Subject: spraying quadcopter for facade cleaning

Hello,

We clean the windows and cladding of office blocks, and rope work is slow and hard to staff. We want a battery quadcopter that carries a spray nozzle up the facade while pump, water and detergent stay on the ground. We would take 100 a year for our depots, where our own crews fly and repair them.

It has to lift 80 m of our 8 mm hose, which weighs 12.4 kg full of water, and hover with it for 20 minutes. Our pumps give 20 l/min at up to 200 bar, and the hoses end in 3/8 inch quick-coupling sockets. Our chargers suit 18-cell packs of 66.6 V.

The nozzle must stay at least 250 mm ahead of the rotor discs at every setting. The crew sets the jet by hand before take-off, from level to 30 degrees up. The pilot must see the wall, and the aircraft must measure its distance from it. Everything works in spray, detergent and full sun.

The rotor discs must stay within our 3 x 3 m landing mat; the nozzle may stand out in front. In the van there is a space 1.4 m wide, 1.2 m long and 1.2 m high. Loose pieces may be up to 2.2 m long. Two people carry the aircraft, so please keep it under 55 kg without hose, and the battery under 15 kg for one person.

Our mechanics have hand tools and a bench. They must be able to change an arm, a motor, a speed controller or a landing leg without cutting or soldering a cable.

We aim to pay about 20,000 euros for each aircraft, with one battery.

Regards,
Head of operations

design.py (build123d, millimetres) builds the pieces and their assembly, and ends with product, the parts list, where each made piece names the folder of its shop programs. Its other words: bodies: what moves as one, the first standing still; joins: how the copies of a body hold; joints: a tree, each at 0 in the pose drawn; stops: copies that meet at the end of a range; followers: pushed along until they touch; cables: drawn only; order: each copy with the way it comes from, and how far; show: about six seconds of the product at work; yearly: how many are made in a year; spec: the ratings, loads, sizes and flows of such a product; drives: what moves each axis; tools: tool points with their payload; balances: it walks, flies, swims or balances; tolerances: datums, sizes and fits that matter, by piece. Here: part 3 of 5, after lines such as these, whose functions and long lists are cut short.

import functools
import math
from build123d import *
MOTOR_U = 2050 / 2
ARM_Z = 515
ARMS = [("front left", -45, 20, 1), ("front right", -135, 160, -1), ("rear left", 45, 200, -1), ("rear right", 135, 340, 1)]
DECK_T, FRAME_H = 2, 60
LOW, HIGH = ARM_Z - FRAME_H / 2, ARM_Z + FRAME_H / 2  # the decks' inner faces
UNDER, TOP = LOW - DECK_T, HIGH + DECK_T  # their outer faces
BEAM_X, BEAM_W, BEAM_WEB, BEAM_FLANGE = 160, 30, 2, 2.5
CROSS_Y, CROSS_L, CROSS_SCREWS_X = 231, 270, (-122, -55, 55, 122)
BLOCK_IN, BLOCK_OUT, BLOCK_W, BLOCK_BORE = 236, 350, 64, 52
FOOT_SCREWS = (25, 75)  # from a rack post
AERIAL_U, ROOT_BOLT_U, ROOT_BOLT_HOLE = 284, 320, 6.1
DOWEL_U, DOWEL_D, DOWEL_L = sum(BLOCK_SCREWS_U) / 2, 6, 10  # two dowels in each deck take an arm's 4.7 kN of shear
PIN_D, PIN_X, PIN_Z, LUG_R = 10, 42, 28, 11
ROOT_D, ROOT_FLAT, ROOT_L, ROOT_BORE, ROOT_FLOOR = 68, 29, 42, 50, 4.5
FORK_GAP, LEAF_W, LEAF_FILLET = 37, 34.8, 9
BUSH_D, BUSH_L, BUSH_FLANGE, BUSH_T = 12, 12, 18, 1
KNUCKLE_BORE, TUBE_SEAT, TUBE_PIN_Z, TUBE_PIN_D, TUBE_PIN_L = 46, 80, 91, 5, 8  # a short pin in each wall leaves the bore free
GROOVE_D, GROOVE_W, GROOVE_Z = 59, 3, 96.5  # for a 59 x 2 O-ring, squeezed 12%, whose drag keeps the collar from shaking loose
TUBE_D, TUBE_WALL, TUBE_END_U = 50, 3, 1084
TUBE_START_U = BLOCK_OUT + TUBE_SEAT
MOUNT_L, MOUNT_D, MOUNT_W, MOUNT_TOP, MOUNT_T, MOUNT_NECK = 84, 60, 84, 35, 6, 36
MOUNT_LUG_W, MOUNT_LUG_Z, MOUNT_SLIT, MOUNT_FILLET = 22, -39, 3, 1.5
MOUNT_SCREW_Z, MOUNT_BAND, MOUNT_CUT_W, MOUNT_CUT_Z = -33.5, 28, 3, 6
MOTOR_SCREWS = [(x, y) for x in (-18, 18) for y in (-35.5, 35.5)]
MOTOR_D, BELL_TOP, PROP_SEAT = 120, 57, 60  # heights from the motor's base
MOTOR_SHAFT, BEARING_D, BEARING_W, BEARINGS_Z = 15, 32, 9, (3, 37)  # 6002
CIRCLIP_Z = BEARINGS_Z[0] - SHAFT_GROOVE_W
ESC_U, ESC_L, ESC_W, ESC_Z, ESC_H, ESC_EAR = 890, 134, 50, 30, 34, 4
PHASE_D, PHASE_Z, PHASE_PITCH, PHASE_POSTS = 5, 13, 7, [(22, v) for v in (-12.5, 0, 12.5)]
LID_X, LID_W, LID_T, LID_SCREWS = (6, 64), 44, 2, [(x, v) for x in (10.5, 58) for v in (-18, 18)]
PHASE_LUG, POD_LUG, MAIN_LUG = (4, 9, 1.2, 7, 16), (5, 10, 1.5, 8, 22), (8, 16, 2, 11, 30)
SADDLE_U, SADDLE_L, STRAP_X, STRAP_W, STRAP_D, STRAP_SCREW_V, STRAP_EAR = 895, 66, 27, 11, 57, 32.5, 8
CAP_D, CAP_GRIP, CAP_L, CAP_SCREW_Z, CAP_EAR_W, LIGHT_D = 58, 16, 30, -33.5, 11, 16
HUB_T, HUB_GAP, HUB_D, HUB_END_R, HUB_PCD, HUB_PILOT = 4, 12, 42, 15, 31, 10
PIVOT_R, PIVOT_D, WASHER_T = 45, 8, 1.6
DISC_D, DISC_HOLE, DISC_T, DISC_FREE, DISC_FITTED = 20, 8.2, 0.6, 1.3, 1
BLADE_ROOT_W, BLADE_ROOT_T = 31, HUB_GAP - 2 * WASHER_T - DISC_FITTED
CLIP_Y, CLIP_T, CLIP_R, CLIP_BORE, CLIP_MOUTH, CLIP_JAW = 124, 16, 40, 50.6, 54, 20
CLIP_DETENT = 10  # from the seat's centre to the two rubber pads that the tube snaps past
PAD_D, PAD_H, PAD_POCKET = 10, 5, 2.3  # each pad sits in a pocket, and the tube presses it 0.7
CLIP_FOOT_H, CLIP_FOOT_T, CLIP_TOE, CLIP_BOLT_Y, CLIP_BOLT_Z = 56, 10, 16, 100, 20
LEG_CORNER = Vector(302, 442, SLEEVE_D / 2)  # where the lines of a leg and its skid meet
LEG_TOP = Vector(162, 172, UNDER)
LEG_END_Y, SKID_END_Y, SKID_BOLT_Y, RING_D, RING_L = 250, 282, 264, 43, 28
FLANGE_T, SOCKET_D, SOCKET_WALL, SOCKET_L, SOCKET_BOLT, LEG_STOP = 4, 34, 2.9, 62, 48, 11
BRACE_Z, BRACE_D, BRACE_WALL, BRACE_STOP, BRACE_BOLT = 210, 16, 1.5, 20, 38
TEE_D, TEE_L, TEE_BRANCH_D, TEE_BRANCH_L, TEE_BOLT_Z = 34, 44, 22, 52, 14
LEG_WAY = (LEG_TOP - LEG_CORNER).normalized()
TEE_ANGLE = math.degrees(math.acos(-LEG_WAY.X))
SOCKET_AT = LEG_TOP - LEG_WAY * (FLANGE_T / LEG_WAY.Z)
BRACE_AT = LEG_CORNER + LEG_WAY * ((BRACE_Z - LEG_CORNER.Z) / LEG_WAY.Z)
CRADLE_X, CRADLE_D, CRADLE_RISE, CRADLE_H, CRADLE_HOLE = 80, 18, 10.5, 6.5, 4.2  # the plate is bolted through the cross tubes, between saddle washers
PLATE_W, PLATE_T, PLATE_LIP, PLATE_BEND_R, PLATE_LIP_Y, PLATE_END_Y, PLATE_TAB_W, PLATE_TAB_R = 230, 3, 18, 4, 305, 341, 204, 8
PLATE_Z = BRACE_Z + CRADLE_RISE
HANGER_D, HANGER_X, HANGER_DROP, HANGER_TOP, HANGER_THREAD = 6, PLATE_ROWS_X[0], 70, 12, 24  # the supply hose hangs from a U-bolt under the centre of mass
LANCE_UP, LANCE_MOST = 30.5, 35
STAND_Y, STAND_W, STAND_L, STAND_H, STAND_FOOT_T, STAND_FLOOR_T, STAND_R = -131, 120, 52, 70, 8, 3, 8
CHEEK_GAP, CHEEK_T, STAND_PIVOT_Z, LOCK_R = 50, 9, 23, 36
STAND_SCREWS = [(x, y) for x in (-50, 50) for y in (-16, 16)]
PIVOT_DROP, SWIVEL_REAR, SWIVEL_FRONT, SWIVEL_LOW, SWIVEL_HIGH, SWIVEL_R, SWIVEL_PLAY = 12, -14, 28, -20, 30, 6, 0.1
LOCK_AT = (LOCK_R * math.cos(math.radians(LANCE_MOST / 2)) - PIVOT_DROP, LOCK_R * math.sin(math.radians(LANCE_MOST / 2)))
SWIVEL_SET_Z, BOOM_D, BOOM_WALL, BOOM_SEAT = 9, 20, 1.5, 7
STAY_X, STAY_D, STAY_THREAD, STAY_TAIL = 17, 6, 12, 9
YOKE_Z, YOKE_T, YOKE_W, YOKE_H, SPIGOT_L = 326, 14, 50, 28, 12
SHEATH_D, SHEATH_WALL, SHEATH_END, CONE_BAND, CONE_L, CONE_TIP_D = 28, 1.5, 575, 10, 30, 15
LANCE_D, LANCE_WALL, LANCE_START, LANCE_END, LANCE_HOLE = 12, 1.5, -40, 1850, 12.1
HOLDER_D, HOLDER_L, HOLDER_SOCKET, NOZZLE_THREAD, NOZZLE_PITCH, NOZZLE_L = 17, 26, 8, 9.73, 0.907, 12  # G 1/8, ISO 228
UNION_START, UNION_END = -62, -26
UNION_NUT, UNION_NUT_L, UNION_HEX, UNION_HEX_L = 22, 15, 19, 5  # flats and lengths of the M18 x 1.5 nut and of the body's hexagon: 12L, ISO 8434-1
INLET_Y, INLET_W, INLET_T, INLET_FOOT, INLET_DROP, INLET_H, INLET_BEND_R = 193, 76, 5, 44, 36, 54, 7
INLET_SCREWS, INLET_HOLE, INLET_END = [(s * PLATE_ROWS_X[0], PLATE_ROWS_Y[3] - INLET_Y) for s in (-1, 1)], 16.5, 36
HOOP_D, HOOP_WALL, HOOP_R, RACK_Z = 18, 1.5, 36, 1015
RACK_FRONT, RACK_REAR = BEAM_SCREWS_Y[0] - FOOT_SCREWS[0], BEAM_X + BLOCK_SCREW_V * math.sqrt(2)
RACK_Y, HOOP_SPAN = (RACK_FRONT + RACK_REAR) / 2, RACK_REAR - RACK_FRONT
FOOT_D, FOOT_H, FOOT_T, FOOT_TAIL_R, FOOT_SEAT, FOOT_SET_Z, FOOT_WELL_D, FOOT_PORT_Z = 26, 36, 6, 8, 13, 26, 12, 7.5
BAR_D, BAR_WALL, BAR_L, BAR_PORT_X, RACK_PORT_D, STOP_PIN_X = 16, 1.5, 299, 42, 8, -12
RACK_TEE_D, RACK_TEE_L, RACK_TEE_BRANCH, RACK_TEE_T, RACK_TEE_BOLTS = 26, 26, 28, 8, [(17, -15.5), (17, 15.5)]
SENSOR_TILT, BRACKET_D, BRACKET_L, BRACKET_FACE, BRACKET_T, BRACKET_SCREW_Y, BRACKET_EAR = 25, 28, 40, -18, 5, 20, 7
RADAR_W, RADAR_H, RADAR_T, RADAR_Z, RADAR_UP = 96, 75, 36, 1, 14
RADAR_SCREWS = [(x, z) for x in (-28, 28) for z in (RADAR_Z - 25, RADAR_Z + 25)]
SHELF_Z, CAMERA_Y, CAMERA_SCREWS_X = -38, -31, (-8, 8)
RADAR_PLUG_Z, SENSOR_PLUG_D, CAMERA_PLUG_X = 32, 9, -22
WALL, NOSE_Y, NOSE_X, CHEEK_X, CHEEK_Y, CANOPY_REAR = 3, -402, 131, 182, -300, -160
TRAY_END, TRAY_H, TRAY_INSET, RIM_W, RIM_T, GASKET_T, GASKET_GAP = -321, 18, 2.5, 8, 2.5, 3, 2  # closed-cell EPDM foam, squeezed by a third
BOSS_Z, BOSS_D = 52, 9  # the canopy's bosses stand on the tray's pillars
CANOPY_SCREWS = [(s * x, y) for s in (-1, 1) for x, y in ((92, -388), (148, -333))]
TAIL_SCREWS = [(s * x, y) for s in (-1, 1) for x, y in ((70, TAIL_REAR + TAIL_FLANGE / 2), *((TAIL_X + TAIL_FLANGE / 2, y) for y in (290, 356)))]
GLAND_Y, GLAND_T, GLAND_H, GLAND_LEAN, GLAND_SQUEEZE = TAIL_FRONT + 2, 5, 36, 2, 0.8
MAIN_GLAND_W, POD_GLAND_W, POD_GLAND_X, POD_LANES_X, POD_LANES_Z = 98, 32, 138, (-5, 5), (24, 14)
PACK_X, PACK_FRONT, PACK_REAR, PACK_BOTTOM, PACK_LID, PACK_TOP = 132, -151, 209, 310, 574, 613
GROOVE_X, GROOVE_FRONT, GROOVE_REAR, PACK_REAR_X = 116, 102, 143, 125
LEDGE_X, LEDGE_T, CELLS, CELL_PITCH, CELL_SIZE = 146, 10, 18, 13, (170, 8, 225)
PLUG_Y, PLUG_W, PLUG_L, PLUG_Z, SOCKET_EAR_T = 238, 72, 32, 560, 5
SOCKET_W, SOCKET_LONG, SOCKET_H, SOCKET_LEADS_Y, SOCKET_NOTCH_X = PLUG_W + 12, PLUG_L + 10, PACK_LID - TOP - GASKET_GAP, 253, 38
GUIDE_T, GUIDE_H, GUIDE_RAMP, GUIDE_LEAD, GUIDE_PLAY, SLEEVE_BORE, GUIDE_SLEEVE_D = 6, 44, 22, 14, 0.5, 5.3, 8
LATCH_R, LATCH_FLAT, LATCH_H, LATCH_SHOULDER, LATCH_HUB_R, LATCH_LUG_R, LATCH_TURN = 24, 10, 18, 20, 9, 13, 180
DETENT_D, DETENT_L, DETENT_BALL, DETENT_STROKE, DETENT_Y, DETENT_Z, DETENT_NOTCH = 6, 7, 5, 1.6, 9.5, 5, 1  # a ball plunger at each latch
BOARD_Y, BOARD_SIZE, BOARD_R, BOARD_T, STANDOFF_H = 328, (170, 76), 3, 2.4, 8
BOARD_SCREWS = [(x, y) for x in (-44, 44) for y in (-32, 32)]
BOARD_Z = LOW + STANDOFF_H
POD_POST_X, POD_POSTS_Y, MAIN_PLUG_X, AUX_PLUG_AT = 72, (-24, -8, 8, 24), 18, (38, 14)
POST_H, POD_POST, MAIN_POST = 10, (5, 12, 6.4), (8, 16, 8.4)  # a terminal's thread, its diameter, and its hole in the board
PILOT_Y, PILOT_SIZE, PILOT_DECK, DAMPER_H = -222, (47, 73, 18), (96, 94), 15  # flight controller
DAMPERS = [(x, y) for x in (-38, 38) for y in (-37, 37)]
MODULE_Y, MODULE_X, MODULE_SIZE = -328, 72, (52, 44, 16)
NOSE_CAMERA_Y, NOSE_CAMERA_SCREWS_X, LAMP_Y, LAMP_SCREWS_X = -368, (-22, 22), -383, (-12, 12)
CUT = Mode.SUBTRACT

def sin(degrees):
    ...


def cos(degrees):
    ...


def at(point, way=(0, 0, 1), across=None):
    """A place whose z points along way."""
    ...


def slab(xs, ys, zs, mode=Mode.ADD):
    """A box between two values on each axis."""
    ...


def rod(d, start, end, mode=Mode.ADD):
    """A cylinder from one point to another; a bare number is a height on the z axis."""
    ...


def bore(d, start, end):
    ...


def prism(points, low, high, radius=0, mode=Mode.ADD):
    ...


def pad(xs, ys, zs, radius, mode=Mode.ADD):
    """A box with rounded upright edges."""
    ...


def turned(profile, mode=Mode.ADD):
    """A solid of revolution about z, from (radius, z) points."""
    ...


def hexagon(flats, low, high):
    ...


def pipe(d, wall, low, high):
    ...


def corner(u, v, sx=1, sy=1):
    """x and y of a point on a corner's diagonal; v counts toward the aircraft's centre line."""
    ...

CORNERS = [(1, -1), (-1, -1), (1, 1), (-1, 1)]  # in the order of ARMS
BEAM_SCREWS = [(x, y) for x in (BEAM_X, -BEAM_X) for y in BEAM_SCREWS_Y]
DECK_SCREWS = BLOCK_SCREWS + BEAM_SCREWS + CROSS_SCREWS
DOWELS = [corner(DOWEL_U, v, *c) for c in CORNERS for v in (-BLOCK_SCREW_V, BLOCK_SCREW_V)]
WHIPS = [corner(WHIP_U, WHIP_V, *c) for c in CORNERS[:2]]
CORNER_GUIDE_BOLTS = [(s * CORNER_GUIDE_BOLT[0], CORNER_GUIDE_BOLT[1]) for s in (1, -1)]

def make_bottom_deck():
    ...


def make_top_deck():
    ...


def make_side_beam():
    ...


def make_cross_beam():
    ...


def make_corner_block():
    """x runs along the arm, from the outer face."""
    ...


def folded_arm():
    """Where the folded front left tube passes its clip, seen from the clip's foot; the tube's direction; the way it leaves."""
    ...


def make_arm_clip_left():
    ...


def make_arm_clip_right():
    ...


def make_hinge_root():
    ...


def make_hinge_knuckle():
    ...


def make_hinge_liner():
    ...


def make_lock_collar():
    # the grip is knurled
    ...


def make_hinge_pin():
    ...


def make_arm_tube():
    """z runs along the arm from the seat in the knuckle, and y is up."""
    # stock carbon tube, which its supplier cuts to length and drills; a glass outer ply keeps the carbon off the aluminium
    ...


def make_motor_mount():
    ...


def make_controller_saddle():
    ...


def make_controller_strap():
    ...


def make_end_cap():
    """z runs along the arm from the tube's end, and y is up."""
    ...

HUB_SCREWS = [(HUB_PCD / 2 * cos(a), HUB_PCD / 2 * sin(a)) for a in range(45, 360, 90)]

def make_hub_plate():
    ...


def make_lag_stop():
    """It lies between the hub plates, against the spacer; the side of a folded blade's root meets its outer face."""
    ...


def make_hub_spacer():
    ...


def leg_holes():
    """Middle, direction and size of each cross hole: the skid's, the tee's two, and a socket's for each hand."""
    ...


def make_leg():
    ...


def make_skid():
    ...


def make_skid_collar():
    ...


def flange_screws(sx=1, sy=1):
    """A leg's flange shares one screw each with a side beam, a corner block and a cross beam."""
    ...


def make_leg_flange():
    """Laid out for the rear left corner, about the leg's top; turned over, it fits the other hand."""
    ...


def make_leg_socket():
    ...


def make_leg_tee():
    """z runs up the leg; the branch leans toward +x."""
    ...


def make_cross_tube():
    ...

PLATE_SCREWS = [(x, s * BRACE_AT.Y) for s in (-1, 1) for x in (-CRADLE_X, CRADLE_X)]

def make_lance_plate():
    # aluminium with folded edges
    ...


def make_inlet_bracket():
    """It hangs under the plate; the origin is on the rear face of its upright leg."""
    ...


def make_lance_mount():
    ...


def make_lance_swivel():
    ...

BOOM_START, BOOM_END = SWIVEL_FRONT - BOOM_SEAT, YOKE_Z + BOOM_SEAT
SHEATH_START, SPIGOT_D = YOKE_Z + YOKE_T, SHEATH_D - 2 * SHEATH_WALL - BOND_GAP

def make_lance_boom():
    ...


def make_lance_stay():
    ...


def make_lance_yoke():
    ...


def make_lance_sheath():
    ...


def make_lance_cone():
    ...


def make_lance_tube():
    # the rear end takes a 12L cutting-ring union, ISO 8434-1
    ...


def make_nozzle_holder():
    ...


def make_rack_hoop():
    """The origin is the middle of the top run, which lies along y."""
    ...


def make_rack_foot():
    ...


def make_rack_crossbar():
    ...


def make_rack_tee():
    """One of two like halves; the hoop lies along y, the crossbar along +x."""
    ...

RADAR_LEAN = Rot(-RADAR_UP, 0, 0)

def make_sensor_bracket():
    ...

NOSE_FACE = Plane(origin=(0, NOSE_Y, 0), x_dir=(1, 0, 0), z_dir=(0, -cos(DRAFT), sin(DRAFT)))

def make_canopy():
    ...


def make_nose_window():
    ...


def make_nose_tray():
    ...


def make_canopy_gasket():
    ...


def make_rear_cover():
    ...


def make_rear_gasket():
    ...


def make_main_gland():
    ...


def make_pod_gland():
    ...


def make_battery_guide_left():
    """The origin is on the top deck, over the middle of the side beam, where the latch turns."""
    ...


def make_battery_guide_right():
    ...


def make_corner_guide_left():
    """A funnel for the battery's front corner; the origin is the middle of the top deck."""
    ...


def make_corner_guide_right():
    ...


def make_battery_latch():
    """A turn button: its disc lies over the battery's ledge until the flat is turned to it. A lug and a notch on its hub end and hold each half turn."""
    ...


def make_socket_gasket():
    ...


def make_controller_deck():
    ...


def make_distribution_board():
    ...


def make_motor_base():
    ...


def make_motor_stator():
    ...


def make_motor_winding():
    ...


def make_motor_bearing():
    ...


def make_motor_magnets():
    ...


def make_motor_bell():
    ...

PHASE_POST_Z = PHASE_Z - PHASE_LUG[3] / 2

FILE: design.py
def make_terminal(screw, d, hole):
    """A tapped bush that is soldered into the board."""
    with BuildPart() as terminal:
        turned([(0, -BOARD_T - 1), (hole / 2 - 0.1, -BOARD_T - 1), (hole / 2 - 0.1, 0), (d / 2, 0), (d / 2, POST_H), (screw / 2, POST_H), (screw / 2, 0.5), (0, 0.5)])
    return terminal.part


def make_flight_controller():
    w, l, h = PILOT_SIZE
    with BuildPart() as case:
        pad((-w / 2, w / 2), (-l / 2, l / 2), (0, h), 3)
        chamfer(case.faces().sort_by(Axis.Z)[-1].edges(), 1.5)
        slab((-21, 21), (-l / 2 - 5, 0), (3, 14))  # keyed sockets, front and sides
        slab((-w / 2 - 5, w / 2 + 5), (-8, 8), (5, 13))
    return case.part


def make_module():
    """The case of power module, receiver and positioning module, with keyed sockets on top and behind."""
    w, l, h = MODULE_SIZE
    with BuildPart() as case:
        pad((-w / 2, w / 2), (-l / 2, l / 2), (0, h), 4)
        with Locations((0, 8)), GridLocations(6, 1, 7, 1):
            slab((-1.5, 1.5), (-10, 10), (h - 2, h), CUT)
        slab((-20, 20), (-16, -8), (h, h + 4))
        with GridLocations(24, 1, 2, 1):
            rod(7, (0, 0, h / 2), (0, l / 2 + 5, h / 2))
    return case.part


def make_nose_camera():
    with BuildPart() as camera:
        pad((-28, 28), (-8, 8), (0, 6), 4)
        slab((-8, 8), (-3, 8), (6, 45))
        pad((-15, 15), (-12, 12), (44, 72), 3)
        rod(16, (0, 0, 58), (0, -21, 58))
        with Locations(*((x, 0) for x in NOSE_CAMERA_SCREWS_X)):
            bore(3, 0, 6)
    return camera.part


def make_nose_lamp():
    with BuildPart() as lamp:
        pad((-18, 18), (-12, 12), (-15, 0), 3)
        with Locations((0, 0, -8)), GridLocations(16, 1, 2, 1):
            bore(10, (0, -12, 0), (0, -10.5, 0))
        with Locations(*((x, 0) for x in LAMP_SCREWS_X)):
            bore(3, -6, 0)
    return lamp.part


def make_satellite_antenna():
    with BuildPart() as antenna:
        turned([(0, -8), (3, -8), (3, 0), (12, 0), (12, 26), (10.5, 30), (10.5, 73), (8.5, 75), (0, 75)])
    return antenna.part


def make_whip_antenna():
    with BuildPart() as antenna:
        turned([(0, -8), (3, -8), (3, 0), (5.5, 0), (5.5, 18), (3, 22), (3, 137), (2, 138), (0, 138)])
    return antenna.part


def make_radar():
    """The origin is the middle of its back; it looks along +z."""
    with BuildPart() as radar:
        pad((-RADAR_W / 2, RADAR_W / 2), (-RADAR_H / 2, RADAR_H / 2), (0, RADAR_T - 4), 9)
        pad((8 - RADAR_W / 2, RADAR_W / 2 - 8), (3 - RADAR_H / 2, RADAR_H / 2 - 3), (RADAR_T - 4, RADAR_T), 6)  # radome
        chamfer(radar.faces().sort_by(Axis.Z)[-1].edges(), 1.5)
        with GridLocations(RADAR_W - 9, RADAR_H - 22, 2, 2):
            bore(4.5, RADAR_T - 6, RADAR_T)
        with Locations(*((x, z - RADAR_Z) for x, z in RADAR_SCREWS)):
            bore(4, 0, 8)
        with Locations((BAR_PORT_X, RADAR_PLUG_Z - RADAR_Z)):
            rod(SENSOR_PLUG_D, -8, 0)  # its socket, with the lead's angled plug
    return radar.part


def make_rack_camera():
    with BuildPart() as camera:
        pad((-19, 19), (-14, 12), (-47, -23), 5)
        fillet(camera.faces().sort_by(Axis.Z)[0].edges(), 3)
        rod(15, (0, 0, -35), (0, -19, -35))
        rod(28, -7, 0)
        slab((4, 12), (-5, 5), (-27, -6))
        rod(6, (-12, 0, -3.5), (CAMERA_PLUG_X, 0, -3.5))  # its socket, with the lead's plug
        with Locations(*((x, 0) for x in CAMERA_SCREWS_X)):
            bore(3, -6, 0)
    return camera.part


def make_nozzle():
    with BuildPart() as nozzle:
        r = NOZZLE_THREAD / 2
        hexagon(14, 0, 6)
        rod(16.5, 0, 1.5)  # covers the bonded seal
        turned([(0, -NOZZLE_L), (r - 0.6, -NOZZLE_L), (r, 0.6 - NOZZLE_L), (r, 10), (r - 1, 11), (0, 11)])
        bore(5, -NOZZLE_L, 7)
        bore(1.5, 7, 11)
        slab((-6, 6), (-0.8, 0.8), (9.5, 11), CUT)  # spreads the jet to a 25 degree fan
    return nozzle.part


SEAL_ID, SEAL_OD, SEAL_T, SEAL_WEB, SEAL_LIP = 10.37, 15.88, 2.03, 12.35, 0.3  # bonded seal G 1/8


def make_nozzle_seal_lip():
    r, w = SEAL_ID / 2, SEAL_WEB / 2 - 0.01
    lower = [(r, 0.3 * SEAL_T), (r + 0.25 * (w - r), -SEAL_LIP), (r + 0.5 * (w - r), -SEAL_LIP), (w, 0)]
    with BuildPart() as lip:
        turned([*lower, *((x, SEAL_T - z) for x, z in reversed(lower))])
    return lip.part


def make_hose_union():
    nut = UNION_END - UNION_NUT_L
    with BuildPart() as union:
        hexagon(UNION_NUT, nut, UNION_END)
        hexagon(UNION_HEX, nut - UNION_HEX_L, nut)
        rod(16, UNION_START, nut - UNION_HEX_L)
        bore(6, UNION_START, UNION_END)
        bore(LANCE_D, LANCE_START, UNION_END)
    return union.part


def make_inlet_coupling():
    # 3/8 inch pressure-washer quick plug, on an M16 x 1.5 bulkhead thread; its inner end is a standpipe for the jumper's 12L union
    with BuildPart() as coupling:
        hexagon(22, 0, 8)
        turned([(0, -INLET_END), (LANCE_D / 2, -INLET_END), (LANCE_D / 2, -16), (8, -15), (8, 14), (7.2, 14), (7.2, 20), (5.8, 22), (5.8, 24), (7.2, 26), (7.2, INLET_END - 1), (6.4, INLET_END), (0, INLET_END)])
        bore(6, -INLET_END, INLET_END)
    return coupling.part


# ================================================================ standard parts
CAP_HEADS = {3: (5.5, 2.5), 4: (7, 3), 5: (8.5, 4), 6: (10, 5), 8: (13, 6)}  # diameter, key
BUTTON_HEADS = {3: (5.7, 2), 4: (7.6, 2.5), 5: (9.5, 3), 6: (10.5, 4)}
LOCKNUTS = {3: (5.5, 2.4, 4), 4: (7, 3.2, 5), 5: (8, 4.7, 6.2), 6: (10, 5.2, 7)}  # flats, hexagon's height, height
THIN_NUTS = {6: (10, 3.2), 16: (24, 8)}  # flats, height
WASHERS = {5: (5.3, 10, 1), 6: (6.4, 12, WASHER_T), 8: (8.4, 16, WASHER_T)}  # hole, diameter, thickness


def key_socket(key, top, depth):
    prism([(key / math.sqrt(3) * cos(a), key / math.sqrt(3) * sin(a)) for a in range(0, 360, 60)], top - depth, top, mode=CUT)


def shank(d, length):
    return [(0, -length), (0.38 * d, -length), (d / 2, 0.12 * d - length), (d / 2, 0)]


def make_cap_screw(d, length):
    head, key = CAP_HEADS[d]
    with BuildPart() as screw:
        turned([*shank(d, length), (head / 2, 0), (head / 2, 0.9 * d), (0.45 * head, d), (0, d)])
        key_socket(key, d, 0.55 * d)
    return screw.part


def make_button_screw(d, length):
    head, key = BUTTON_HEADS[d]
    with BuildPart() as screw:
        turned([*shank(d, length), (head / 2, 0), (head / 2, 0.08 * d), (0.45 * head, 0.22 * d), (0.4 * d, 0.55 * d), (0, 0.55 * d)])
        key_socket(key, 0.55 * d, 0.33 * d)
    return screw.part


def make_tapping_screw(d, length):
    head = 1.9 * d
    with BuildPart() as screw:
        turned([(0, -length), (0.1 * d, -length), (d / 2, 0.8 * d - length), (d / 2, 0), (head / 2, 0), (head / 2, 0.48 * d), (0.62 * d, 0.83 * d), (0, 0.83 * d)])
        for a, b in ((0.5 * d, 0.1 * d), (0.1 * d, 0.5 * d)):  # cross recess
            slab((-a, a), (-b, b), (0.35 * d, d), CUT)
    return screw.part


def make_set_screw(d, length):
    with BuildPart() as screw:
        turned([*shank(d, length), (0, 0)])
        key_socket(d / 2, 0, 0.39 * length)
    return screw.part


def make_locknut(d):
    flats, body, high = LOCKNUTS[d]
    with BuildPart() as nut:
        hexagon(flats, 0, body)
        turned([(0, body), (0.47 * flats, body), (0.4 * flats, high), (0, high)])
        bore(d, 0, high)
    return nut.part


def make_ring(hole, d, high):
    """A washer, insert or spring pin."""
    with BuildPart() as ring:
        pipe(d, (d - hole) / 2, 0, high)
    return ring.part


def make_insert(d, length):
    with BuildPart() as insert:
        pipe(d + 1, 0.5, -length, 0)
    return insert.part


def make_o_ring(hole, cord):
    with BuildPart() as ring:
        Torus((hole + cord) / 2, cord / 2)
    return ring.part


def make_rubber_pad(d, high):
    with BuildPart() as rubber:
        turned([(0, -high), (0.42 * d, -high), (d / 2, 0), (0, 0)])
    return rubber.part


def make_hexagon_nut(d, flats, high):
    with BuildPart() as nut:
        hexagon(flats, 0, high)
        bore(d, 0, high)
    return nut.part


def make_shoulder_screw(length):
    # ISO 7379, 8 with an M6 thread
    with BuildPart() as screw:
        turned([(0, -11), (2.4, -11), (3, -10.4), (3, -2.6), (2.29, -2.6), (2.29, 0), (3.76, 0), (3.99, 0.24), (3.99, length), (6.5, length), (6.5, length + 5), (6, length + 5.5), (0, length + 5.5)])
        key_socket(4, length + 5.5, 3.3)
    return screw.part


def make_thumb_screw():
    with BuildPart() as screw:
        turned([*shank(4, 16), (4, 0), (4, 6), (7.6, 6), (8, 6.4), (8, 9.1), (7.6, 9.5), (0, 9.5)])
    return screw.part


def make_hinge_bush():
    with BuildPart() as bush:
        turned([(PIN_D / 2, BUSH_T - BUSH_L), (BUSH_D / 2 - 0.2, BUSH_T - BUSH_L), (BUSH_D / 2, BUSH_T - BUSH_L + 0.6), (BUSH_D / 2, 0), (BUSH_FLANGE / 2, 0), (BUSH_FLANGE / 2, BUSH_T), (PIN_D / 2, BUSH_T)])
    return bush.part


def make_damper():
    # 0.4 N/mm each under 0.15 kg: 16 Hz, below the rotors' 24 Hz, and an eighth of the blade-passing shake gets through
    with BuildPart() as damper:
        turned([*shank(4, 10), (5, 0), (5, DAMPER_H), (2, DAMPER_H), (2, DAMPER_H - 5), (0, DAMPER_H - 5)])
        with BuildSketch(Plane.XZ):  # the hollow ball
            with Locations((0, DAMPER_H / 2)):
                Circle(DAMPER_H / 2 - 0.1)
            Rectangle(DAMPER_H, 2 * DAMPER_H, align=(Align.MIN, Align.CENTER), mode=Mode.INTERSECT)
            Rectangle(6, 2 * DAMPER_H, mode=CUT)
        revolve(axis=Axis.Z)
        turned([(0, 2), (3, 2), (6.4, 5.5), (6.4, 9.5), (3.5, 12.6), (3, 12.6), (3, DAMPER_H - 5.6), (0, DAMPER_H - 5.6)], CUT)
    return damper.part


def make_disc_spring():
    """Drawn unloaded, with its outer edge on z = 0."""
    with BuildPart() as disc:
        turned([(DISC_D / 2, 0), (DISC_D / 2, DISC_T), (DISC_HOLE / 2, DISC_FREE), (DISC_HOLE / 2, DISC_FREE - DISC_T)])
    return disc.part

def make_saddle_washer():
    """The flat face lies on z = 0."""
    with BuildPart() as washer:
        rod(CRADLE_D, 0, CRADLE_H)
        bore(BRACE_D, (-CRADLE_D, 0, CRADLE_RISE), (CRADLE_D, 0, CRADLE_RISE))
        bore(CRADLE_HOLE, 0, CRADLE_H)
    return washer.part


def make_hose_hanger():
    """The origin is on the plate's underside."""
    bend = HANGER_X - HANGER_DROP
    with BuildPart() as hanger:
        with BuildLine(Plane.XZ, mode=Mode.PRIVATE) as path:
            Line((HANGER_X, HANGER_TOP), (HANGER_X, bend))
            ThreePointArc((HANGER_X, bend), (0, -HANGER_DROP), (-HANGER_X, bend))
            Line((-HANGER_X, bend), (-HANGER_X, HANGER_TOP))
        with BuildSketch(Plane.XY.offset(HANGER_TOP)), Locations((HANGER_X, 0)):
            Circle(HANGER_D / 2)
        sweep(path=path.wire())
    return hanger.part


def make_detent_body():
    """The collar's face lies on z = 0, and the ball stands out toward +z."""
    r, ball = DETENT_D / 2, DETENT_BALL / 2
    with BuildPart() as body:
        turned([(0, -DETENT_L), (r, -DETENT_L), (r, -1), (r + 0.3, -1), (r + 0.3, 0), (ball - 0.1, 0), (ball - 0.1, -0.1), (ball + 0.03, -0.1), (ball + 0.03, 0.5 - DETENT_L), (0, 0.5 - DETENT_L)])
    return body.part


def make_detent_ball():
    with BuildPart() as ball:
        Sphere(DETENT_BALL / 2)
    return ball.part


def make_dowel(d, length):
    with BuildPart() as pin:
        rod(d, 0, length)
        chamfer(pin.edges().filter_by(GeomType.CIRCLE), 0.4)
    return pin.part


HEXAGON_STANDOFF_M = 3  # thread, major diameter
HEXAGON_STANDOFF_L = 8  # length
HEXAGON_STANDOFF_AF = 5.5  # width across flats
HEXAGON_STANDOFF_DEPTH = 4.0  # thread depth from each end; half of L where it runs right through


def make_hexagon_standoff_standoff():
    up = (Align.CENTER, Align.CENTER, Align.MIN)
    with BuildPart() as standoff:
        Cylinder(0.59 * HEXAGON_STANDOFF_AF, HEXAGON_STANDOFF_L, align=up)
        chamfer(standoff.edges().filter_by(GeomType.CIRCLE), 0.08 * HEXAGON_STANDOFF_AF)  # turned ends, which cut the hexagon's corners
        with BuildSketch():
            RegularPolygon(HEXAGON_STANDOFF_AF / 2, 6, major_radius=False, rotation=30)
        extrude(amount=HEXAGON_STANDOFF_L, mode=Mode.INTERSECT)
        with Locations((0, 0, 0), (0, 0, HEXAGON_STANDOFF_L - HEXAGON_STANDOFF_DEPTH)):
            Cylinder(HEXAGON_STANDOFF_M / 2, HEXAGON_STANDOFF_DEPTH, align=up, mode=Mode.SUBTRACT)  # threads, at their major diameter
    return standoff.part


STANDARD = {
    "Bottom deck screw": "ISO7380 M5x10", "Top deck screw": "ISO7380 M5x10", "Flange screw": "ISO4762 M5x14", "Foot screw": "ISO4762 M5x16", "Guide screw": "ISO4762 M5x16",
    "Socket screw": "ISO4762 M5x16", "Root bolt": "ISO4762 M6x75", "Root nut": "ISO10511 M6", "Clip screw": "ISO4762 M5x16", "Clip pad": f"FOOT {PAD_D}x{PAD_H}",
    "Collar ring": "ORING 59x2", "Hinge washer": "ISO7089 M6", "Hinge nut": "ISO10511 M6", "Band screw": "ISO4762 M4x20", "Motor screw": "ISO4762 M5x12",
    "Strap screw": "TAPPING 4.2x19", "Controller screw": "TAPPING 4.2x13", "Cap bolt": "ISO4762 M3x16", "Cap nut": "ISO10511 M3", "Hub screw": "ISO7380 M4x30",
    "Blade nut washer": "ISO7089 M6", "Blade nut": "ISO10511 M6", "Blade washer": "NYLON M8", "Leg bolt": "ISO7380 M5x45", "Leg nut": "ISO10511 M5",
    "Skid bolt": "ISO4762 M4x50", "Skid nut": "ISO10511 M4", "Tee bolt": "ISO4762 M3x40", "Tee nut": "ISO10511 M3", "Cross tube bolt": "ISO7380 M3x30",
    "Cross tube nut": "ISO10511 M3", "Plate bolt": "ISO7380 M4x30", "Plate nut": "ISO10511 M4", "Hanger nut": "ISO10511 M6", "Hanger back nut": "ISO4035 M6",
    "Mount bolt": "ISO4762 M5x20", "Mount nut": "ISO10511 M5", "Inlet bolt": "ISO4762 M5x16", "Inlet nut": "ISO10511 M5", "Coupling nut": "ISO4035 M16x1.5",
    "Pivot bolt": "ISO4762 M6x80", "Pivot nut": "ISO10511 M6", "Lock bolt": "ISO4762 M6x80", "Lock washer": "ISO7089 M6", "Lock nut": "ISO10511 M6",
    "Swivel set screw": "ISO4026 M5x12", "Cone set screw": "ISO4026 M4x8", "Stay nut": "ISO10511 M5", "Foot set screw": "ISO4026 M4x4", "Rack tee screw": "TAPPING 2.9x16",
    "Bracket insert": "INSERT M4x6", "Radar screw": "ISO4762 M4x12", "Rack camera screw": "ISO7380 M3x10", "Canopy insert": "INSERT M4x6", "Canopy screw": "ISO4762 M4x60",
    "Rear cover bolt": "ISO4762 M3x12", "Rear cover nut": "ISO10511 M3", "Standoff screw": "ISO7380 M3x5", "Board screw": "ISO7380 M3x6", "Damper nut": "ISO10511 M4",
    "Damper screw": "ISO7380 M4x6", "Nose camera screw": "ISO7380 M3x8", "Lamp screw": "ISO7380 M3x6", "Deck dowel": f"ISO2338 {DOWEL_D}x{DOWEL_L}", "Whip nut": "ISO4035 M6",
    "Blade thrust washer": "ISO7089 M8", "Phase screw": "ISO4762 M4x8", "Lid screw": "ISO7380 M3x8", "Pod lug screw": "ISO4762 M5x10", "Main lug screw": "ISO4762 M8x10",
    "Guide washer": "ISO7089 M5", "Corner guide bolt": "ISO7380 M4x16", "Corner guide nut": "ISO10511 M4", "Latch washer": "NYLON M8",
}


def make_standard(name):
    norm, size = name.split()
    d, *length = (float(n) for n in size.lstrip("M").split("x"))
    return {
        "ISO4762": lambda: make_cap_screw(d, *length),
        "ISO7380": lambda: make_button_screw(d, *length),
        "ISO4026": lambda: make_set_screw(d, *length),
        "ISO10511": lambda: make_locknut(d),
        "ISO4035": lambda: make_hexagon_nut(d, *THIN_NUTS[d]),
        "ISO7089": lambda: make_ring(*WASHERS[d]),
        "ISO2338": lambda: make_dowel(d, *length),
        "NYLON": lambda: make_ring(d + 0.4, 2 * d, WASHER_T),
        "TAPPING": lambda: make_tapping_screw(d, *length),
        "FOOT": lambda: make_rubber_pad(d, *length),
        "ORING": lambda: make_o_ring(d, *length),
        "INSERT": lambda: make_insert(d, *length),
    }[norm]()


# ================================================================ where every copy stands
UP, DOWN = (0, 0, 1), (0, 0, -1)
FLIP = Rot(180, 0, 0)
FOUR = range(4)


def arm_place(k):
    """x runs out along arm k from the centre of the motor square, and z is up."""
    return Pos(0, 0, ARM_Z) * Rot(0, 0, ARMS[k][1])


def hinge_place(k):
    return arm_place(k) * at((BLOCK_OUT, 0, 0), (1, 0, 0), (0, cos(ARMS[k][2]), sin(ARMS[k][2])))


def tube_place(k, u):
    return arm_place(k) * at((u, 0, 0), (1, 0, 0), (0, 1, 0))


def motor_place(k):
    return arm_place(k) * Pos(MOTOR_U, 0, MOUNT_TOP)


def controller_place(k):
    return arm_place(k) * Pos(ESC_U, 0, ESC_Z)


def hub_place(k):
    return motor_place(k) * Pos(0, 0, PROP_SEAT) * Rot(0, 0, 90)


def pivot_places(k):
    return [hub_place(k) * Rot(0, 0, a) * Pos(PIVOT_R, 0, 0) for a in (0, 180)]


def pin_place(k, out):
    """On the hinge pin's axis with z upward; a negative distance lies below, looking down."""
    up = math.copysign(1, cos(ARMS[k][2]) * out)
    return hinge_place(k) * at((PIN_X, up * abs(out), PIN_Z), (0, up, 0), (0, 0, 1))


def flipped(vector, k):
    return Vector(vector.X * CORNERS[k][0], vector.Y * CORNERS[k][1], vector.Z)


def leg_place(k):
    along = Vector(0, -CORNERS[k][1], 0)
    return at(flipped(LEG_CORNER, k), along.cross(flipped(LEG_WAY, k)), along)


def socket_place(k):
    way = flipped(LEG_WAY, k)
    return at(flipped(SOCKET_AT, k), -way, Vector(UP) - way * way.Z)


def tee_place(k):
    way = flipped(LEG_WAY, k)
    return at(flipped(BRACE_AT, k), way, (Vector(1, 0, 0) - way * way.X) * -CORNERS[k][0])


def skid_collar_place(k):
    return leg_place(k) * at((LEG_CORNER.Y - LEG_END_Y, 0, 0), (-1, 0, 0), UP)


def foot_place(k):
    sx, sy = CORNERS[k]
    return at((sx * BEAM_X, RACK_FRONT, TOP), UP, (0, 1, 0)) if sy < 0 else at((sx * BEAM_X, RACK_REAR, TOP), UP, (sx, 1, 0))


def clip_pad_places(i):
    seat, along, out = folded_arm()
    hand = Vector(SIDES[i // 2], 1, 1)
    spots = [(seat + out * CLIP_DETENT + along.cross(out) * s * (CLIP_MOUTH / 2 + PAD_POCKET), along.cross(out) * s) for s in SIDES]
    return [CLIPS[i] * at(*(Vector(v.X * hand.X, v.Y, v.Z) for v in spot)) for spot in spots]


def across(place, middle, way, grip):
    """The places of a bolt's head and of its nut, on the two sides of what they grip."""
    middle, way = Vector(middle), Vector(way)
    return place * at(middle + way * grip / 2, way), place * at(middle - way * grip / 2, -way)


WORLD = Location()
STAND = Pos(0, STAND_Y, PLATE_Z + PLATE_T)
LANCE = STAND * Pos(0, 0, STAND_PIVOT_Z) * Rot(90 - LANCE_UP, 0, 0) * Pos(0, PIVOT_DROP, 0)
SENSOR = Pos(0, RACK_Y, RACK_Z)
INLET = Pos(0, INLET_Y, PLATE_Z)
BOARD = Pos(0, BOARD_Y, BOARD_Z)
PILOT = Pos(0, PILOT_Y, TOP + DAMPER_H + DECK_T)
PACK = Pos(0, 0, PACK_BOTTOM)
SIDES = (1, -1)
CLIPS = [Pos(s * (BEAM_X + BEAM_W / 2), 0, ARM_Z) * Rot(a, 0, 0) * Pos(0, CLIP_Y, 0) for s in SIDES for a in (0, 180)]
RACK_TEES = [SENSOR * Rot(0, 0, a) * Pos(-BEAM_X, 0, 0) * Rot(b, 0, 0) for a in (0, 180) for b in (0, 180)]
POD_POSTS = [BOARD * Pos(sx * POD_POST_X, y, BOARD_T) * Rot(0, 0, 90 - 90 * sx) for sx, sy in CORNERS for y in (POD_POSTS_Y[:2] if sy < 0 else POD_POSTS_Y[2:])]  # minus, then plus
MAIN_POSTS = [BOARD * Pos(s * MAIN_PLUG_X, 0, BOARD_T) * Rot(0, 0, -90) for s in SIDES]
PHASE_LUGS = [controller_place(k) * Pos(x, v, PHASE_POST_Z) for k in FOUR for x, v in PHASE_POSTS]
GLANDS = Pos(0, GLAND_Y + GLAND_T / 2, LOW) * Rot(90, 0, 0)
DETENTS = [at((s * BEAM_X, DETENT_Y, TOP + DETENT_Z), (0, -1, 0)) for s in SIDES]
DETENT_OUT = DETENT_Y - LATCH_HUB_R + DETENT_NOTCH  # how far a ball stands out in its notch
BLADE_Z = HUB_T + WASHER_T + BLADE_ROOT_T / 2
PIN_SEAT = TUBE_D / 2 - TUBE_WALL  # a spring pin's inner end
FLANGE_SCREWS = [p for c in CORNERS for p in flange_screws(*c)]
FOOT_SCREW_POINTS = [tuple((foot_place(k) * Pos(x, 0, 0)).position)[:2] for k in FOUR for x in FOOT_SCREWS]
GUIDE_SCREWS = [(x, y) for x, y in BEAM_SCREWS if y > 0]
SOCKET_SCREWS = [(x, CROSS_Y) for x in CROSS_SCREWS_X[1:3]]
CHEEKS_W = CHEEK_GAP + 2 * CHEEK_T


def others(taken):
    return [p for p in DECK_SCREWS if all(math.dist(p, q) > 1 for q in taken)]


BOLTED = {
    "Root": [across(arm_place(k), (ROOT_BOLT_U, 0, 0), UP, FRAME_H + 2 * DECK_T) for k in FOUR],
    "Cap": [across(tube_place(k, TUBE_END_U), (0, CAP_SCREW_Z, -CAP_GRIP / 2 - 1), (1, 0, 0), CAP_EAR_W) for k in FOUR],
    "Leg": [across(socket_place(k), (0, 0, SOCKET_BOLT), (0, 1, 0), SOCKET_D) for k in FOUR],
    "Skid": [across(skid_collar_place(k), (0, 0, SKID_BOLT_Y - LEG_END_Y), (-CORNERS[k][0] * CORNERS[k][1], 0, 0), RING_D) for k in FOUR],
    "Tee": [across(leg_place(k), middle, way, TEE_D) for k in FOUR for middle, way, _ in leg_holes()[1:3]],
    "Cross tube": [across(tee_place(k), (BRACE_BOLT * sin(TEE_ANGLE), 0, BRACE_BOLT * cos(TEE_ANGLE)), (0, 1, 0), TEE_BRANCH_D) for k in FOUR],
    "Plate": [across(WORLD, (x, y, BRACE_Z + PLATE_T / 2), UP, PLATE_T + 2 * CRADLE_RISE) for x, y in PLATE_SCREWS],
    "Corner guide": [across(WORLD, (x, y, (HIGH + TOP + GUIDE_T) / 2), UP, DECK_T + GUIDE_T) for x, y in CORNER_GUIDE_BOLTS],
    "Mount": [across(STAND, (x, y, (STAND_FOOT_T - PLATE_T) / 2), UP, STAND_FOOT_T + PLATE_T) for x, y in STAND_SCREWS],
    "Inlet": [across(INLET, (x, y, (PLATE_T - INLET_T) / 2), UP, PLATE_T + INLET_T) for x, y in INLET_SCREWS],
    "Rear cover": [across(WORLD, (x, y, (UNDER + LOW + GASKET_GAP + WALL) / 2), UP, DECK_T + GASKET_GAP + WALL) for x, y in TAIL_SCREWS],
    "Pivot": [across(LANCE, (0, -PIVOT_DROP, 0), (1, 0, 0), CHEEKS_W)],
    "Lock": [across(LANCE, (0, *LOCK_AT), (1, 0, 0), CHEEKS_W + 2 * WASHER_T)],
}

PLACES = {
    "Bottom deck": [Pos(0, 0, UNDER)],
    "Top deck": [Pos(0, 0, HIGH)],
    "Side beam": [Rot(0, 0, a) * Pos(BEAM_X, 0, ARM_Z) for a in (0, 180)],
    "Cross beam": [Pos(0, y, ARM_Z) * Rot(0, 0, 90) for y in (-CROSS_Y, CROSS_Y)],
    "Corner block": [arm_place(k) * Pos(BLOCK_OUT, 0, 0) for k in FOUR],
    "Bottom deck screw": [Pos(x, y, UNDER) * FLIP for x, y in others(FLANGE_SCREWS)],
    "Top deck screw": [Pos(x, y, TOP) for x, y in others(FOOT_SCREW_POINTS + GUIDE_SCREWS + SOCKET_SCREWS)],
    "Deck dowel": [place for x, y in DOWELS for place in (Pos(x, y, UNDER), Pos(x, y, TOP) * FLIP)],
    "Arm clip left": CLIPS[:2],
    "Arm clip right": CLIPS[2:],
    "Clip screw": [at((s * (BEAM_X + BEAM_W / 2 + CLIP_FOOT_T), y, ARM_Z + z), (s, 0, 0)) for s in SIDES for y in (CLIP_BOLT_Y, -CLIP_BOLT_Y) for z in (-CLIP_BOLT_Z, CLIP_BOLT_Z)],
    "Clip pad": [p for i in FOUR for p in clip_pad_places(i)],
    "Hinge root": [hinge_place(k) for k in FOUR],
    "Hinge pin": [pin_place(k, ROOT_D / 2) for k in FOUR],
    "Hinge washer": [pin_place(k, -ROOT_D / 2) for k in FOUR],
    "Hinge nut": [pin_place(k, -ROOT_D / 2 - WASHER_T) for k in FOUR],
    "Hinge knuckle": [hinge_place(k) for k in FOUR],
    "Hinge bush": [pin_place(k, s * LEAF_W / 2) for k in FOUR for s in SIDES],
    "Lock collar": [hinge_place(k) for k in FOUR],
    "Collar ring": [hinge_place(k) * Pos(0, 0, GROOVE_Z) for k in FOUR],
    "Arm tube": [tube_place(k, TUBE_START_U) for k in FOUR],
    "Lead bush": [arm_place(k) * Pos(SADDLE_U, 0, TUBE_D / 2) for k in FOUR],
    "Tube pin": [hinge_place(k) * at((0, s * PIN_SEAT, TUBE_PIN_Z), (0, s, 0)) for k in FOUR for s in SIDES],
    "Hinge liner": [*(hinge_place(k) * Pos(0, 0, ROOT_FLOOR) for k in FOUR), *(hinge_place(k) * Pos(0, 0, TUBE_SEAT) * FLIP for k in FOUR)],
    "Mount pin": [arm_place(k) * at((MOTOR_U + MOUNT_BAND, s * PIN_SEAT, 0), (0, s, 0)) for k in FOUR for s in SIDES],
    "Motor mount": [arm_place(k) * Pos(MOTOR_U, 0, 0) for k in FOUR],
    "Band screw": [arm_place(k) * at((MOTOR_U + x, MOUNT_LUG_W / 2, MOUNT_SCREW_Z), (0, 1, 0)) for k in FOUR for x in (-MOUNT_BAND, 0, MOUNT_BAND)],
    "Motor screw": [motor_place(k) * Pos(x, y, -MOUNT_T) * FLIP for k in FOUR for x, y in MOTOR_SCREWS],
    **{f"Motor {part}": [motor_place(k) for k in FOUR] for part in ("base", "stator", "winding", "magnets", "bell")},
    "Motor bearing": [motor_place(k) * Pos(0, 0, z) for k in FOUR for z in BEARINGS_Z],
    "Motor circlip": [motor_place(k) * Pos(0, 0, CIRCLIP_Z) for k in FOUR],
    "Controller saddle": [arm_place(k) * Pos(SADDLE_U, 0, 0) for k in FOUR],
    "Controller strap": [arm_place(k) * Pos(SADDLE_U + s * STRAP_X, 0, 0) for k in FOUR for s in SIDES],
    "Strap screw": [arm_place(k) * Pos(SADDLE_U + s * STRAP_X, t * STRAP_SCREW_V, -STRAP_EAR) * FLIP for k in FOUR for s in SIDES for t in SIDES],
    "Controller screw": [arm_place(k) * Pos(SADDLE_U + s * STRAP_X, t * STRAP_SCREW_V, ESC_Z + ESC_EAR) for k in FOUR for s in SIDES for t in SIDES],
    **{name: [controller_place(k) for k in FOUR] for name in ("Speed controller", "Terminal lid")},
    "Phase lug": PHASE_LUGS,
    "Phase screw": [lug * Pos(0, 0, PHASE_LUG[2]) for lug in PHASE_LUGS],
    "Lid screw": [controller_place(k) * Pos(x, v, ESC_H + LID_T) for k in FOUR for x, v in LID_SCREWS],
    "End cap": [tube_place(k, TUBE_END_U) for k in FOUR],
    "Navigation light": [tube_place(k, TUBE_END_U + CAP_L - CAP_GRIP) for k in FOUR],
    "Hub plate": [hub_place(k) * Pos(0, 0, z) for k in FOUR for z in (0, HUB_T + HUB_GAP)],
    "Hub spacer": [hub_place(k) * Pos(0, 0, HUB_T) for k in FOUR],
    "Hub screw": [hub_place(k) * Pos(x, y, 2 * HUB_T + HUB_GAP) for k in FOUR for x, y in HUB_SCREWS],
    "Blade screw": [p for k in FOUR for p in pivot_places(k)],
    "Blade nut washer": [p * FLIP for k in FOUR for p in pivot_places(k)],
    "Blade nut": [p * Pos(0, 0, -WASHER_T) * FLIP for k in FOUR for p in pivot_places(k)],
    "Blade washer": [p * Pos(0, 0, HUB_T) for k in FOUR for p in pivot_places(k)],
    "Blade thrust washer": [p * Pos(0, 0, BLADE_Z + BLADE_ROOT_T / 2) for k in FOUR for p in pivot_places(k)],
    "Blade spring": [p * Pos(0, 0, HUB_T + HUB_GAP) * FLIP for k in FOUR for p in pivot_places(k)],
    "Lag stop": [p * Pos(-PIVOT_R, 0, HUB_T) for k in FOUR for p in pivot_places(k)],
    "Blade CCW": [p * Pos(0, 0, BLADE_Z) for k in FOUR if ARMS[k][3] > 0 for p in pivot_places(k)],
    "Blade CW": [p * Pos(0, 0, BLADE_Z) for k in FOUR if ARMS[k][3] < 0 for p in pivot_places(k)],
    "Leg flange": [at((sx * LEG_TOP.X, sy * LEG_TOP.Y, UNDER - FLANGE_T / 2), (0, 0, sx * sy), (sx, 0, 0)) for sx, sy in CORNERS],
    "Flange screw": [Pos(x, y, UNDER - FLANGE_T) * FLIP for x, y in FLANGE_SCREWS],
    "Leg socket": [socket_place(k) for k in FOUR],
    "Leg": [leg_place(k) for k in FOUR],
    "Leg sleeve": [leg_place(k) for k in FOUR],
    "Skid collar": [skid_collar_place(k) for k in FOUR],
    "Skid": [leg_place(k) * at((LEG_CORNER.Y, 0, 0), (1, 0, 0), UP) for k in (0, 1)],
    "Leg tee": [tee_place(k) for k in FOUR],
    "Cross tube": [Rot(0, 0, a) * at((0, BRACE_AT.Y, BRACE_Z), (1, 0, 0), (0, LEG_WAY.Z, -LEG_WAY.Y)) for a in (180, 0)],
    "Saddle washer": [place for x, y in PLATE_SCREWS for place in (Pos(x, y, PLATE_Z) * FLIP, Pos(x, y, BRACE_Z - CRADLE_RISE))],
    "Hose hanger": [Pos(0, 0, PLATE_Z)],
    "Hanger nut": [Pos(s * HANGER_X, 0, PLATE_Z + PLATE_T) for s in SIDES],
    "Hanger back nut": [Pos(s * HANGER_X, 0, PLATE_Z) * FLIP for s in SIDES],
    "Lance plate": [Pos(0, 0, PLATE_Z)],
    "Inlet bracket": [INLET],
    "Inlet coupling": [INLET * at((0, 0, -INLET_DROP), (0, 1, 0), (1, 0, 0))],
    "Coupling nut": [INLET * at((0, -INLET_T, -INLET_DROP), (0, -1, 0), (1, 0, 0))],
    "Lance mount": [STAND],
    "Lance swivel": [LANCE],
    "Lock washer": list(across(LANCE, (0, *LOCK_AT), (1, 0, 0), CHEEKS_W)),
    "Swivel set screw": [LANCE * at((0, -LANCE_D / 2 - 12, SWIVEL_SET_Z), (0, -1, 0))],
    "Lance boom": [LANCE * Pos(0, 0, BOOM_START)],
    "Lance stay": [LANCE * Pos(s * STAY_X, 0, YOKE_Z) for s in SIDES],
    "Stay nut": [LANCE * Pos(s * STAY_X, 0, SWIVEL_REAR) * FLIP for s in SIDES],
    "Lance yoke": [LANCE * Pos(0, 0, YOKE_Z)],
    "Lance sheath": [LANCE * Pos(0, 0, SHEATH_START)],
    "Lance cone": [LANCE * Pos(0, 0, SHEATH_END)],
    "Cone set screw": [LANCE * at((0, -LANCE_D / 2 - 8, SHEATH_END + CONE_BAND / 2), (0, -1, 0))],
    "Lance tube": [LANCE * Pos(0, 0, LANCE_START)],
    "Nozzle holder": [LANCE * Pos(0, 0, LANCE_END)],
    **{f"Nozzle seal {part}": [LANCE * Pos(0, 0, LANCE_END + HOLDER_L - HOLDER_SOCKET)] for part in ("ring", "lip")},
    "Nozzle": [LANCE * Pos(0, 0, LANCE_END + HOLDER_L - HOLDER_SOCKET + SEAL_T)],
    "Hose union": [LANCE, INLET * at((0, -INLET_END - LANCE_START, -INLET_DROP), (0, 1, 0), (1, 0, 0))],
    "Rack foot": [foot_place(k) for k in FOUR],
    "Foot screw": [Pos(x, y, TOP + FOOT_T) for x, y in FOOT_SCREW_POINTS],
    "Foot set screw": [foot_place(k) * at((HOOP_D / 2 + 4, 0, FOOT_SET_Z), (1, 0, 0)) for k in FOUR],
    "Rack hoop": [SENSOR * Rot(0, 0, a) * Pos(BEAM_X, 0, 0) for a in (0, 180)],
    "Rack crossbar": [SENSOR],
    "Cable bush": [place for k, s in enumerate((1, -1)) for place in (
        foot_place(k) * at((-FOOT_D / 2, 0, FOOT_PORT_Z), (-1, 0, 0)), SENSOR * at((s * (BEAM_X - HOOP_D / 2), 0, 0), (-s, 0, 0)), SENSOR * at((s * BAR_PORT_X, 0, s * BAR_D / 2), (0, 0, s)))] + [Pos(0, LAMP_Y, LOW)],
    "Rack tee": RACK_TEES,
    "Rack tee screw": [tee * Pos(*RACK_TEE_BOLTS[0], RACK_TEE_T) for tee in RACK_TEES],
    "Stop pin": [SENSOR * Pos(STOP_PIN_X, 0, 0.2 - BAR_D / 2)],
    "Sensor bracket": [SENSOR],
    "Bracket insert": [SENSOR * Pos(0, BRACKET_SCREW_Y, -BRACKET_EAR) * FLIP],
    "Thumb screw": [SENSOR * Pos(0, BRACKET_SCREW_Y, BRACKET_EAR)],
    "Radar": [SENSOR * RADAR_LEAN * at((0, BRACKET_FACE, RADAR_Z), (0, -1, 0), (1, 0, 0))],
    "Radar screw": [SENSOR * RADAR_LEAN * at((x, BRACKET_FACE + BRACKET_T, z), (0, 1, 0)) for x, z in RADAR_SCREWS],
    "Rack camera": [SENSOR * Pos(0, CAMERA_Y, SHELF_Z)],
    "Rack camera screw": [SENSOR * Pos(x, CAMERA_Y, SHELF_Z + BRACKET_T) for x in CAMERA_SCREWS_X],
    "Canopy": [Pos(0, 0, LOW)],
    "Nose window": [Pos(0, 0, LOW) * Location(NOSE_FACE.offset(-WALL))],
    "Nose tray": [Pos(0, 0, LOW)],
    "Canopy gasket": [Pos(0, 0, LOW + TRAY_H)],
    "Canopy insert": [Pos(x, y, LOW + BOSS_Z) * FLIP for x, y in CANOPY_SCREWS],
    "Canopy screw": [Pos(x, y, UNDER) * FLIP for x, y in CANOPY_SCREWS],
    "Rear cover": [Pos(0, 0, LOW)],
    "Rear gasket": [Pos(0, 0, LOW)],
    "Main gland": [GLANDS],
    "Pod gland": [GLANDS * Pos(s * POD_GLAND_X, 0, 0) for s in SIDES],
    "Battery guide left": [Pos(BEAM_X, 0, TOP)],
    "Battery guide right": [Pos(-BEAM_X, 0, TOP)],
    "Guide sleeve": [Pos(x, y, TOP) for x, y in GUIDE_SCREWS],
    "Guide washer": [Pos(x, y, TOP + GUIDE_T) for x, y in GUIDE_SCREWS],
    "Guide screw": [Pos(x, y, TOP + GUIDE_T + WASHERS[5][2]) for x, y in GUIDE_SCREWS],
    **{f"Corner guide {side}": [Pos(0, 0, TOP)] for side in ("left", "right")},
    "Detent body": DETENTS,
    "Detent ball": [place * Pos(0, 0, DETENT_OUT - DETENT_BALL / 2) for place in DETENTS],
    "Battery latch": [Rot(0, 0, a) * Pos(BEAM_X, 0, TOP) for a in (0, 180)],
    "Latch washer": [Pos(s * BEAM_X, 0, TOP + LATCH_H) for s in SIDES],
    "Latch screw": [Pos(s * BEAM_X, 0, TOP) for s in SIDES],
    "Battery case": [PACK],
    "Battery lid": [PACK],
    "Battery cell": [PACK * Pos(0, (PACK_FRONT + GROOVE_FRONT) / 2 + CELL_PITCH * (i - (CELLS - 1) / 2), 4) for i in range(CELLS)],
    "Battery manager": [PACK * Pos(0, GROOVE_FRONT, 40)],
    "Battery socket": [Pos(0, PLUG_Y, TOP)],
    "Socket gasket": [Pos(0, PLUG_Y, TOP + SOCKET_H)],
    "Socket screw": [Pos(x, y, TOP + SOCKET_EAR_T) for x, y in SOCKET_SCREWS],
    "Distribution board": [BOARD],
    "Board standoff": [BOARD * Pos(x, y, -STANDOFF_H) for x, y in BOARD_SCREWS],
    "Standoff screw": [Pos(x, BOARD_Y + y, UNDER) * FLIP for x, y in BOARD_SCREWS],
    "Board screw": [BOARD * Pos(x, y, BOARD_T) for x, y in BOARD_SCREWS],
    "Pod terminal": POD_POSTS,
    "Pod lug": [post * Pos(0, 0, POST_H) for post in POD_POSTS],
    "Pod lug screw": [post * Pos(0, 0, POST_H + POD_LUG[2]) for post in POD_POSTS],
    "Main terminal": MAIN_POSTS,
    "Main lug": [post * Pos(0, 0, POST_H) for post in MAIN_POSTS],
    "Main lug screw": [post * Pos(0, 0, POST_H + MAIN_LUG[2]) for post in MAIN_POSTS],
    "Damper": [Pos(x, PILOT_Y + y, TOP) for x, y in DAMPERS],
    "Damper nut": [Pos(x, PILOT_Y + y, HIGH) * FLIP for x, y in DAMPERS],
    "Damper screw": [PILOT * Pos(x, y, 0) for x, y in DAMPERS],
    "Controller deck": [PILOT * Pos(0, 0, -DECK_T)],
    "Flight controller": [PILOT],
    "Power module": [Pos(MODULE_X, MODULE_Y, LOW)],
    "Positioning module": [Pos(0, MODULE_Y, LOW)],
    "Receiver": [Pos(-MODULE_X, MODULE_Y, LOW)],
    "Nose camera": [Pos(0, NOSE_CAMERA_Y, LOW)],
    "Nose camera screw": [Pos(x, NOSE_CAMERA_Y, UNDER) * FLIP for x in NOSE_CAMERA_SCREWS_X],
    "Nose lamp": [Pos(0, LAMP_Y, UNDER)],
    "Lamp screw": [Pos(x, LAMP_Y, LOW) for x in LAMP_SCREWS_X],
    "Satellite antenna": [Pos(*corner(AERIAL_U, 0, *c), TOP) for c in CORNERS[:2]],
    "Whip antenna": [Pos(x, y, UNDER) * FLIP for x, y in WHIPS],
    "Whip nut": [Pos(x, y, LOW) for x, y in WHIPS],
    **{f"{name} bolt": [bolt for bolt, _ in pairs] for name, pairs in BOLTED.items()},
    **{f"{name} nut": [nut for _, nut in pairs] for name, pairs in BOLTED.items()},
}


def placed(name, shape):
    return [place * shape for place in PLACES[name]]


if __name__ == "__main__":
    assembly = Compound(children=[
        *placed("Bottom deck", make_bottom_deck()),  # Bottom deck
        *placed("Top deck", make_top_deck()),  # Top deck
        *placed("Side beam", make_side_beam()),  # Side beam
        *placed("Cross beam", make_cross_beam()),  # Cross beam
        *placed("Corner block", make_corner_block()),  # Corner block
        *placed("Arm clip left", make_arm_clip_left()),  # Arm clip left
        *placed("Arm clip right", make_arm_clip_right()),  # Arm clip right
        *placed("Hinge root", make_hinge_root()),  # Hinge root
        *placed("Hinge knuckle", make_hinge_knuckle()),  # Hinge knuckle
        *placed("Lock collar", make_lock_collar()),  # Lock collar
        *placed("Hinge pin", make_hinge_pin()),  # Hinge pin
        *placed("Hinge liner", make_hinge_liner()),  # Hinge liner

        *placed("Arm tube", make_arm_tube()),  # Arm tube
        *placed("Motor mount", make_motor_mount()),  # Motor mount
        *placed("Controller saddle", make_controller_saddle()),  # Controller saddle
        *placed("Controller strap", make_controller_strap()),  # Controller strap
        *placed("End cap", make_end_cap()),  # End cap
        *placed("Hub plate", make_hub_plate()),  # Hub plate
        *placed("Hub spacer", make_hub_spacer()),  # Hub spacer
        *placed("Lag stop", make_lag_stop()),  # Lag stop
        *placed("Leg flange", make_leg_flange()),  # Leg flange
        *placed("Leg socket", make_leg_socket()),  # Leg socket
        *placed("Leg", make_leg()),  # Leg
        *placed("Skid", make_skid()),  # Skid
        *placed("Skid collar", make_skid_collar()),  # Skid collar
        *placed("Leg tee", make_leg_tee()),  # Leg tee
        *placed("Cross tube", make_cross_tube()),  # Cross tube
        *placed("Lance plate", make_lance_plate()),  # Lance plate
        *placed("Inlet bracket", make_inlet_bracket()),  # Inlet bracket
        *placed("Lance mount", make_lance_mount()),  # Lance mount
        *placed("Lance swivel", make_lance_swivel()),  # Lance swivel
        *placed("Lance boom", make_lance_boom()),  # Lance boom
        *placed("Lance stay", make_lance_stay()),  # Lance stay
        *placed("Lance yoke", make_lance_yoke()),  # Lance yoke
        *placed("Lance sheath", make_lance_sheath()),  # Lance sheath
        *placed("Lance cone", make_lance_cone()),  # Lance cone
        *placed("Lance tube", make_lance_tube()),  # Lance tube
        *placed("Nozzle holder", make_nozzle_holder()),  # Nozzle holder
        *placed("Rack foot", make_rack_foot()),  # Rack foot
        *placed("Rack hoop", make_rack_hoop()),  # Rack hoop
        *placed("Rack crossbar", make_rack_crossbar()),  # Rack crossbar
        *placed("Rack tee", make_rack_tee()),  # Rack tee
        *placed("Sensor bracket", make_sensor_bracket()),  # Sensor bracket
        *placed("Canopy", make_canopy()),  # Canopy
        *placed("Nose window", make_nose_window()),  # Nose window
        *placed("Nose tray", make_nose_tray()),  # Nose tray
        *placed("Canopy gasket", make_canopy_gasket()),  # Canopy gasket
        *placed("Rear cover", make_rear_cover()),  # Rear cover
        *placed("Rear gasket", make_rear_gasket()),  # Rear gasket
        *placed("Main gland", make_main_gland()),  # Main gland
        *placed("Pod gland", make_pod_gland()),  # Pod gland
        *placed("Socket gasket", make_socket_gasket()),  # Socket gasket
        *placed("Corner guide left", make_corner_guide_left()),  # Corner guide left
        *placed("Corner guide right", make_corner_guide_right()),  # Corner guide right
        *placed("Battery guide left", make_battery_guide_left()),  # Battery guide left
        *placed("Battery guide right", make_battery_guide_right()),  # Battery guide right
        *placed("Battery latch", make_battery_latch()),  # Battery latch
        *placed("Controller deck", make_controller_deck()),  # Controller deck
        *placed("Distribution board", make_distribution_board()),  # Distribution board
        *placed("Motor base", make_motor_base()),  # Motor base
        *placed("Motor stator", make_motor_stator()),  # Motor stator
        *placed("Motor winding", make_motor_winding()),  # Motor winding
        *placed("Motor bearing", make_motor_bearing()),  # Motor bearing
        *placed("Motor magnets", make_motor_magnets()),  # Motor magnets
        *placed("Motor bell", make_motor_bell()),  # Motor bell
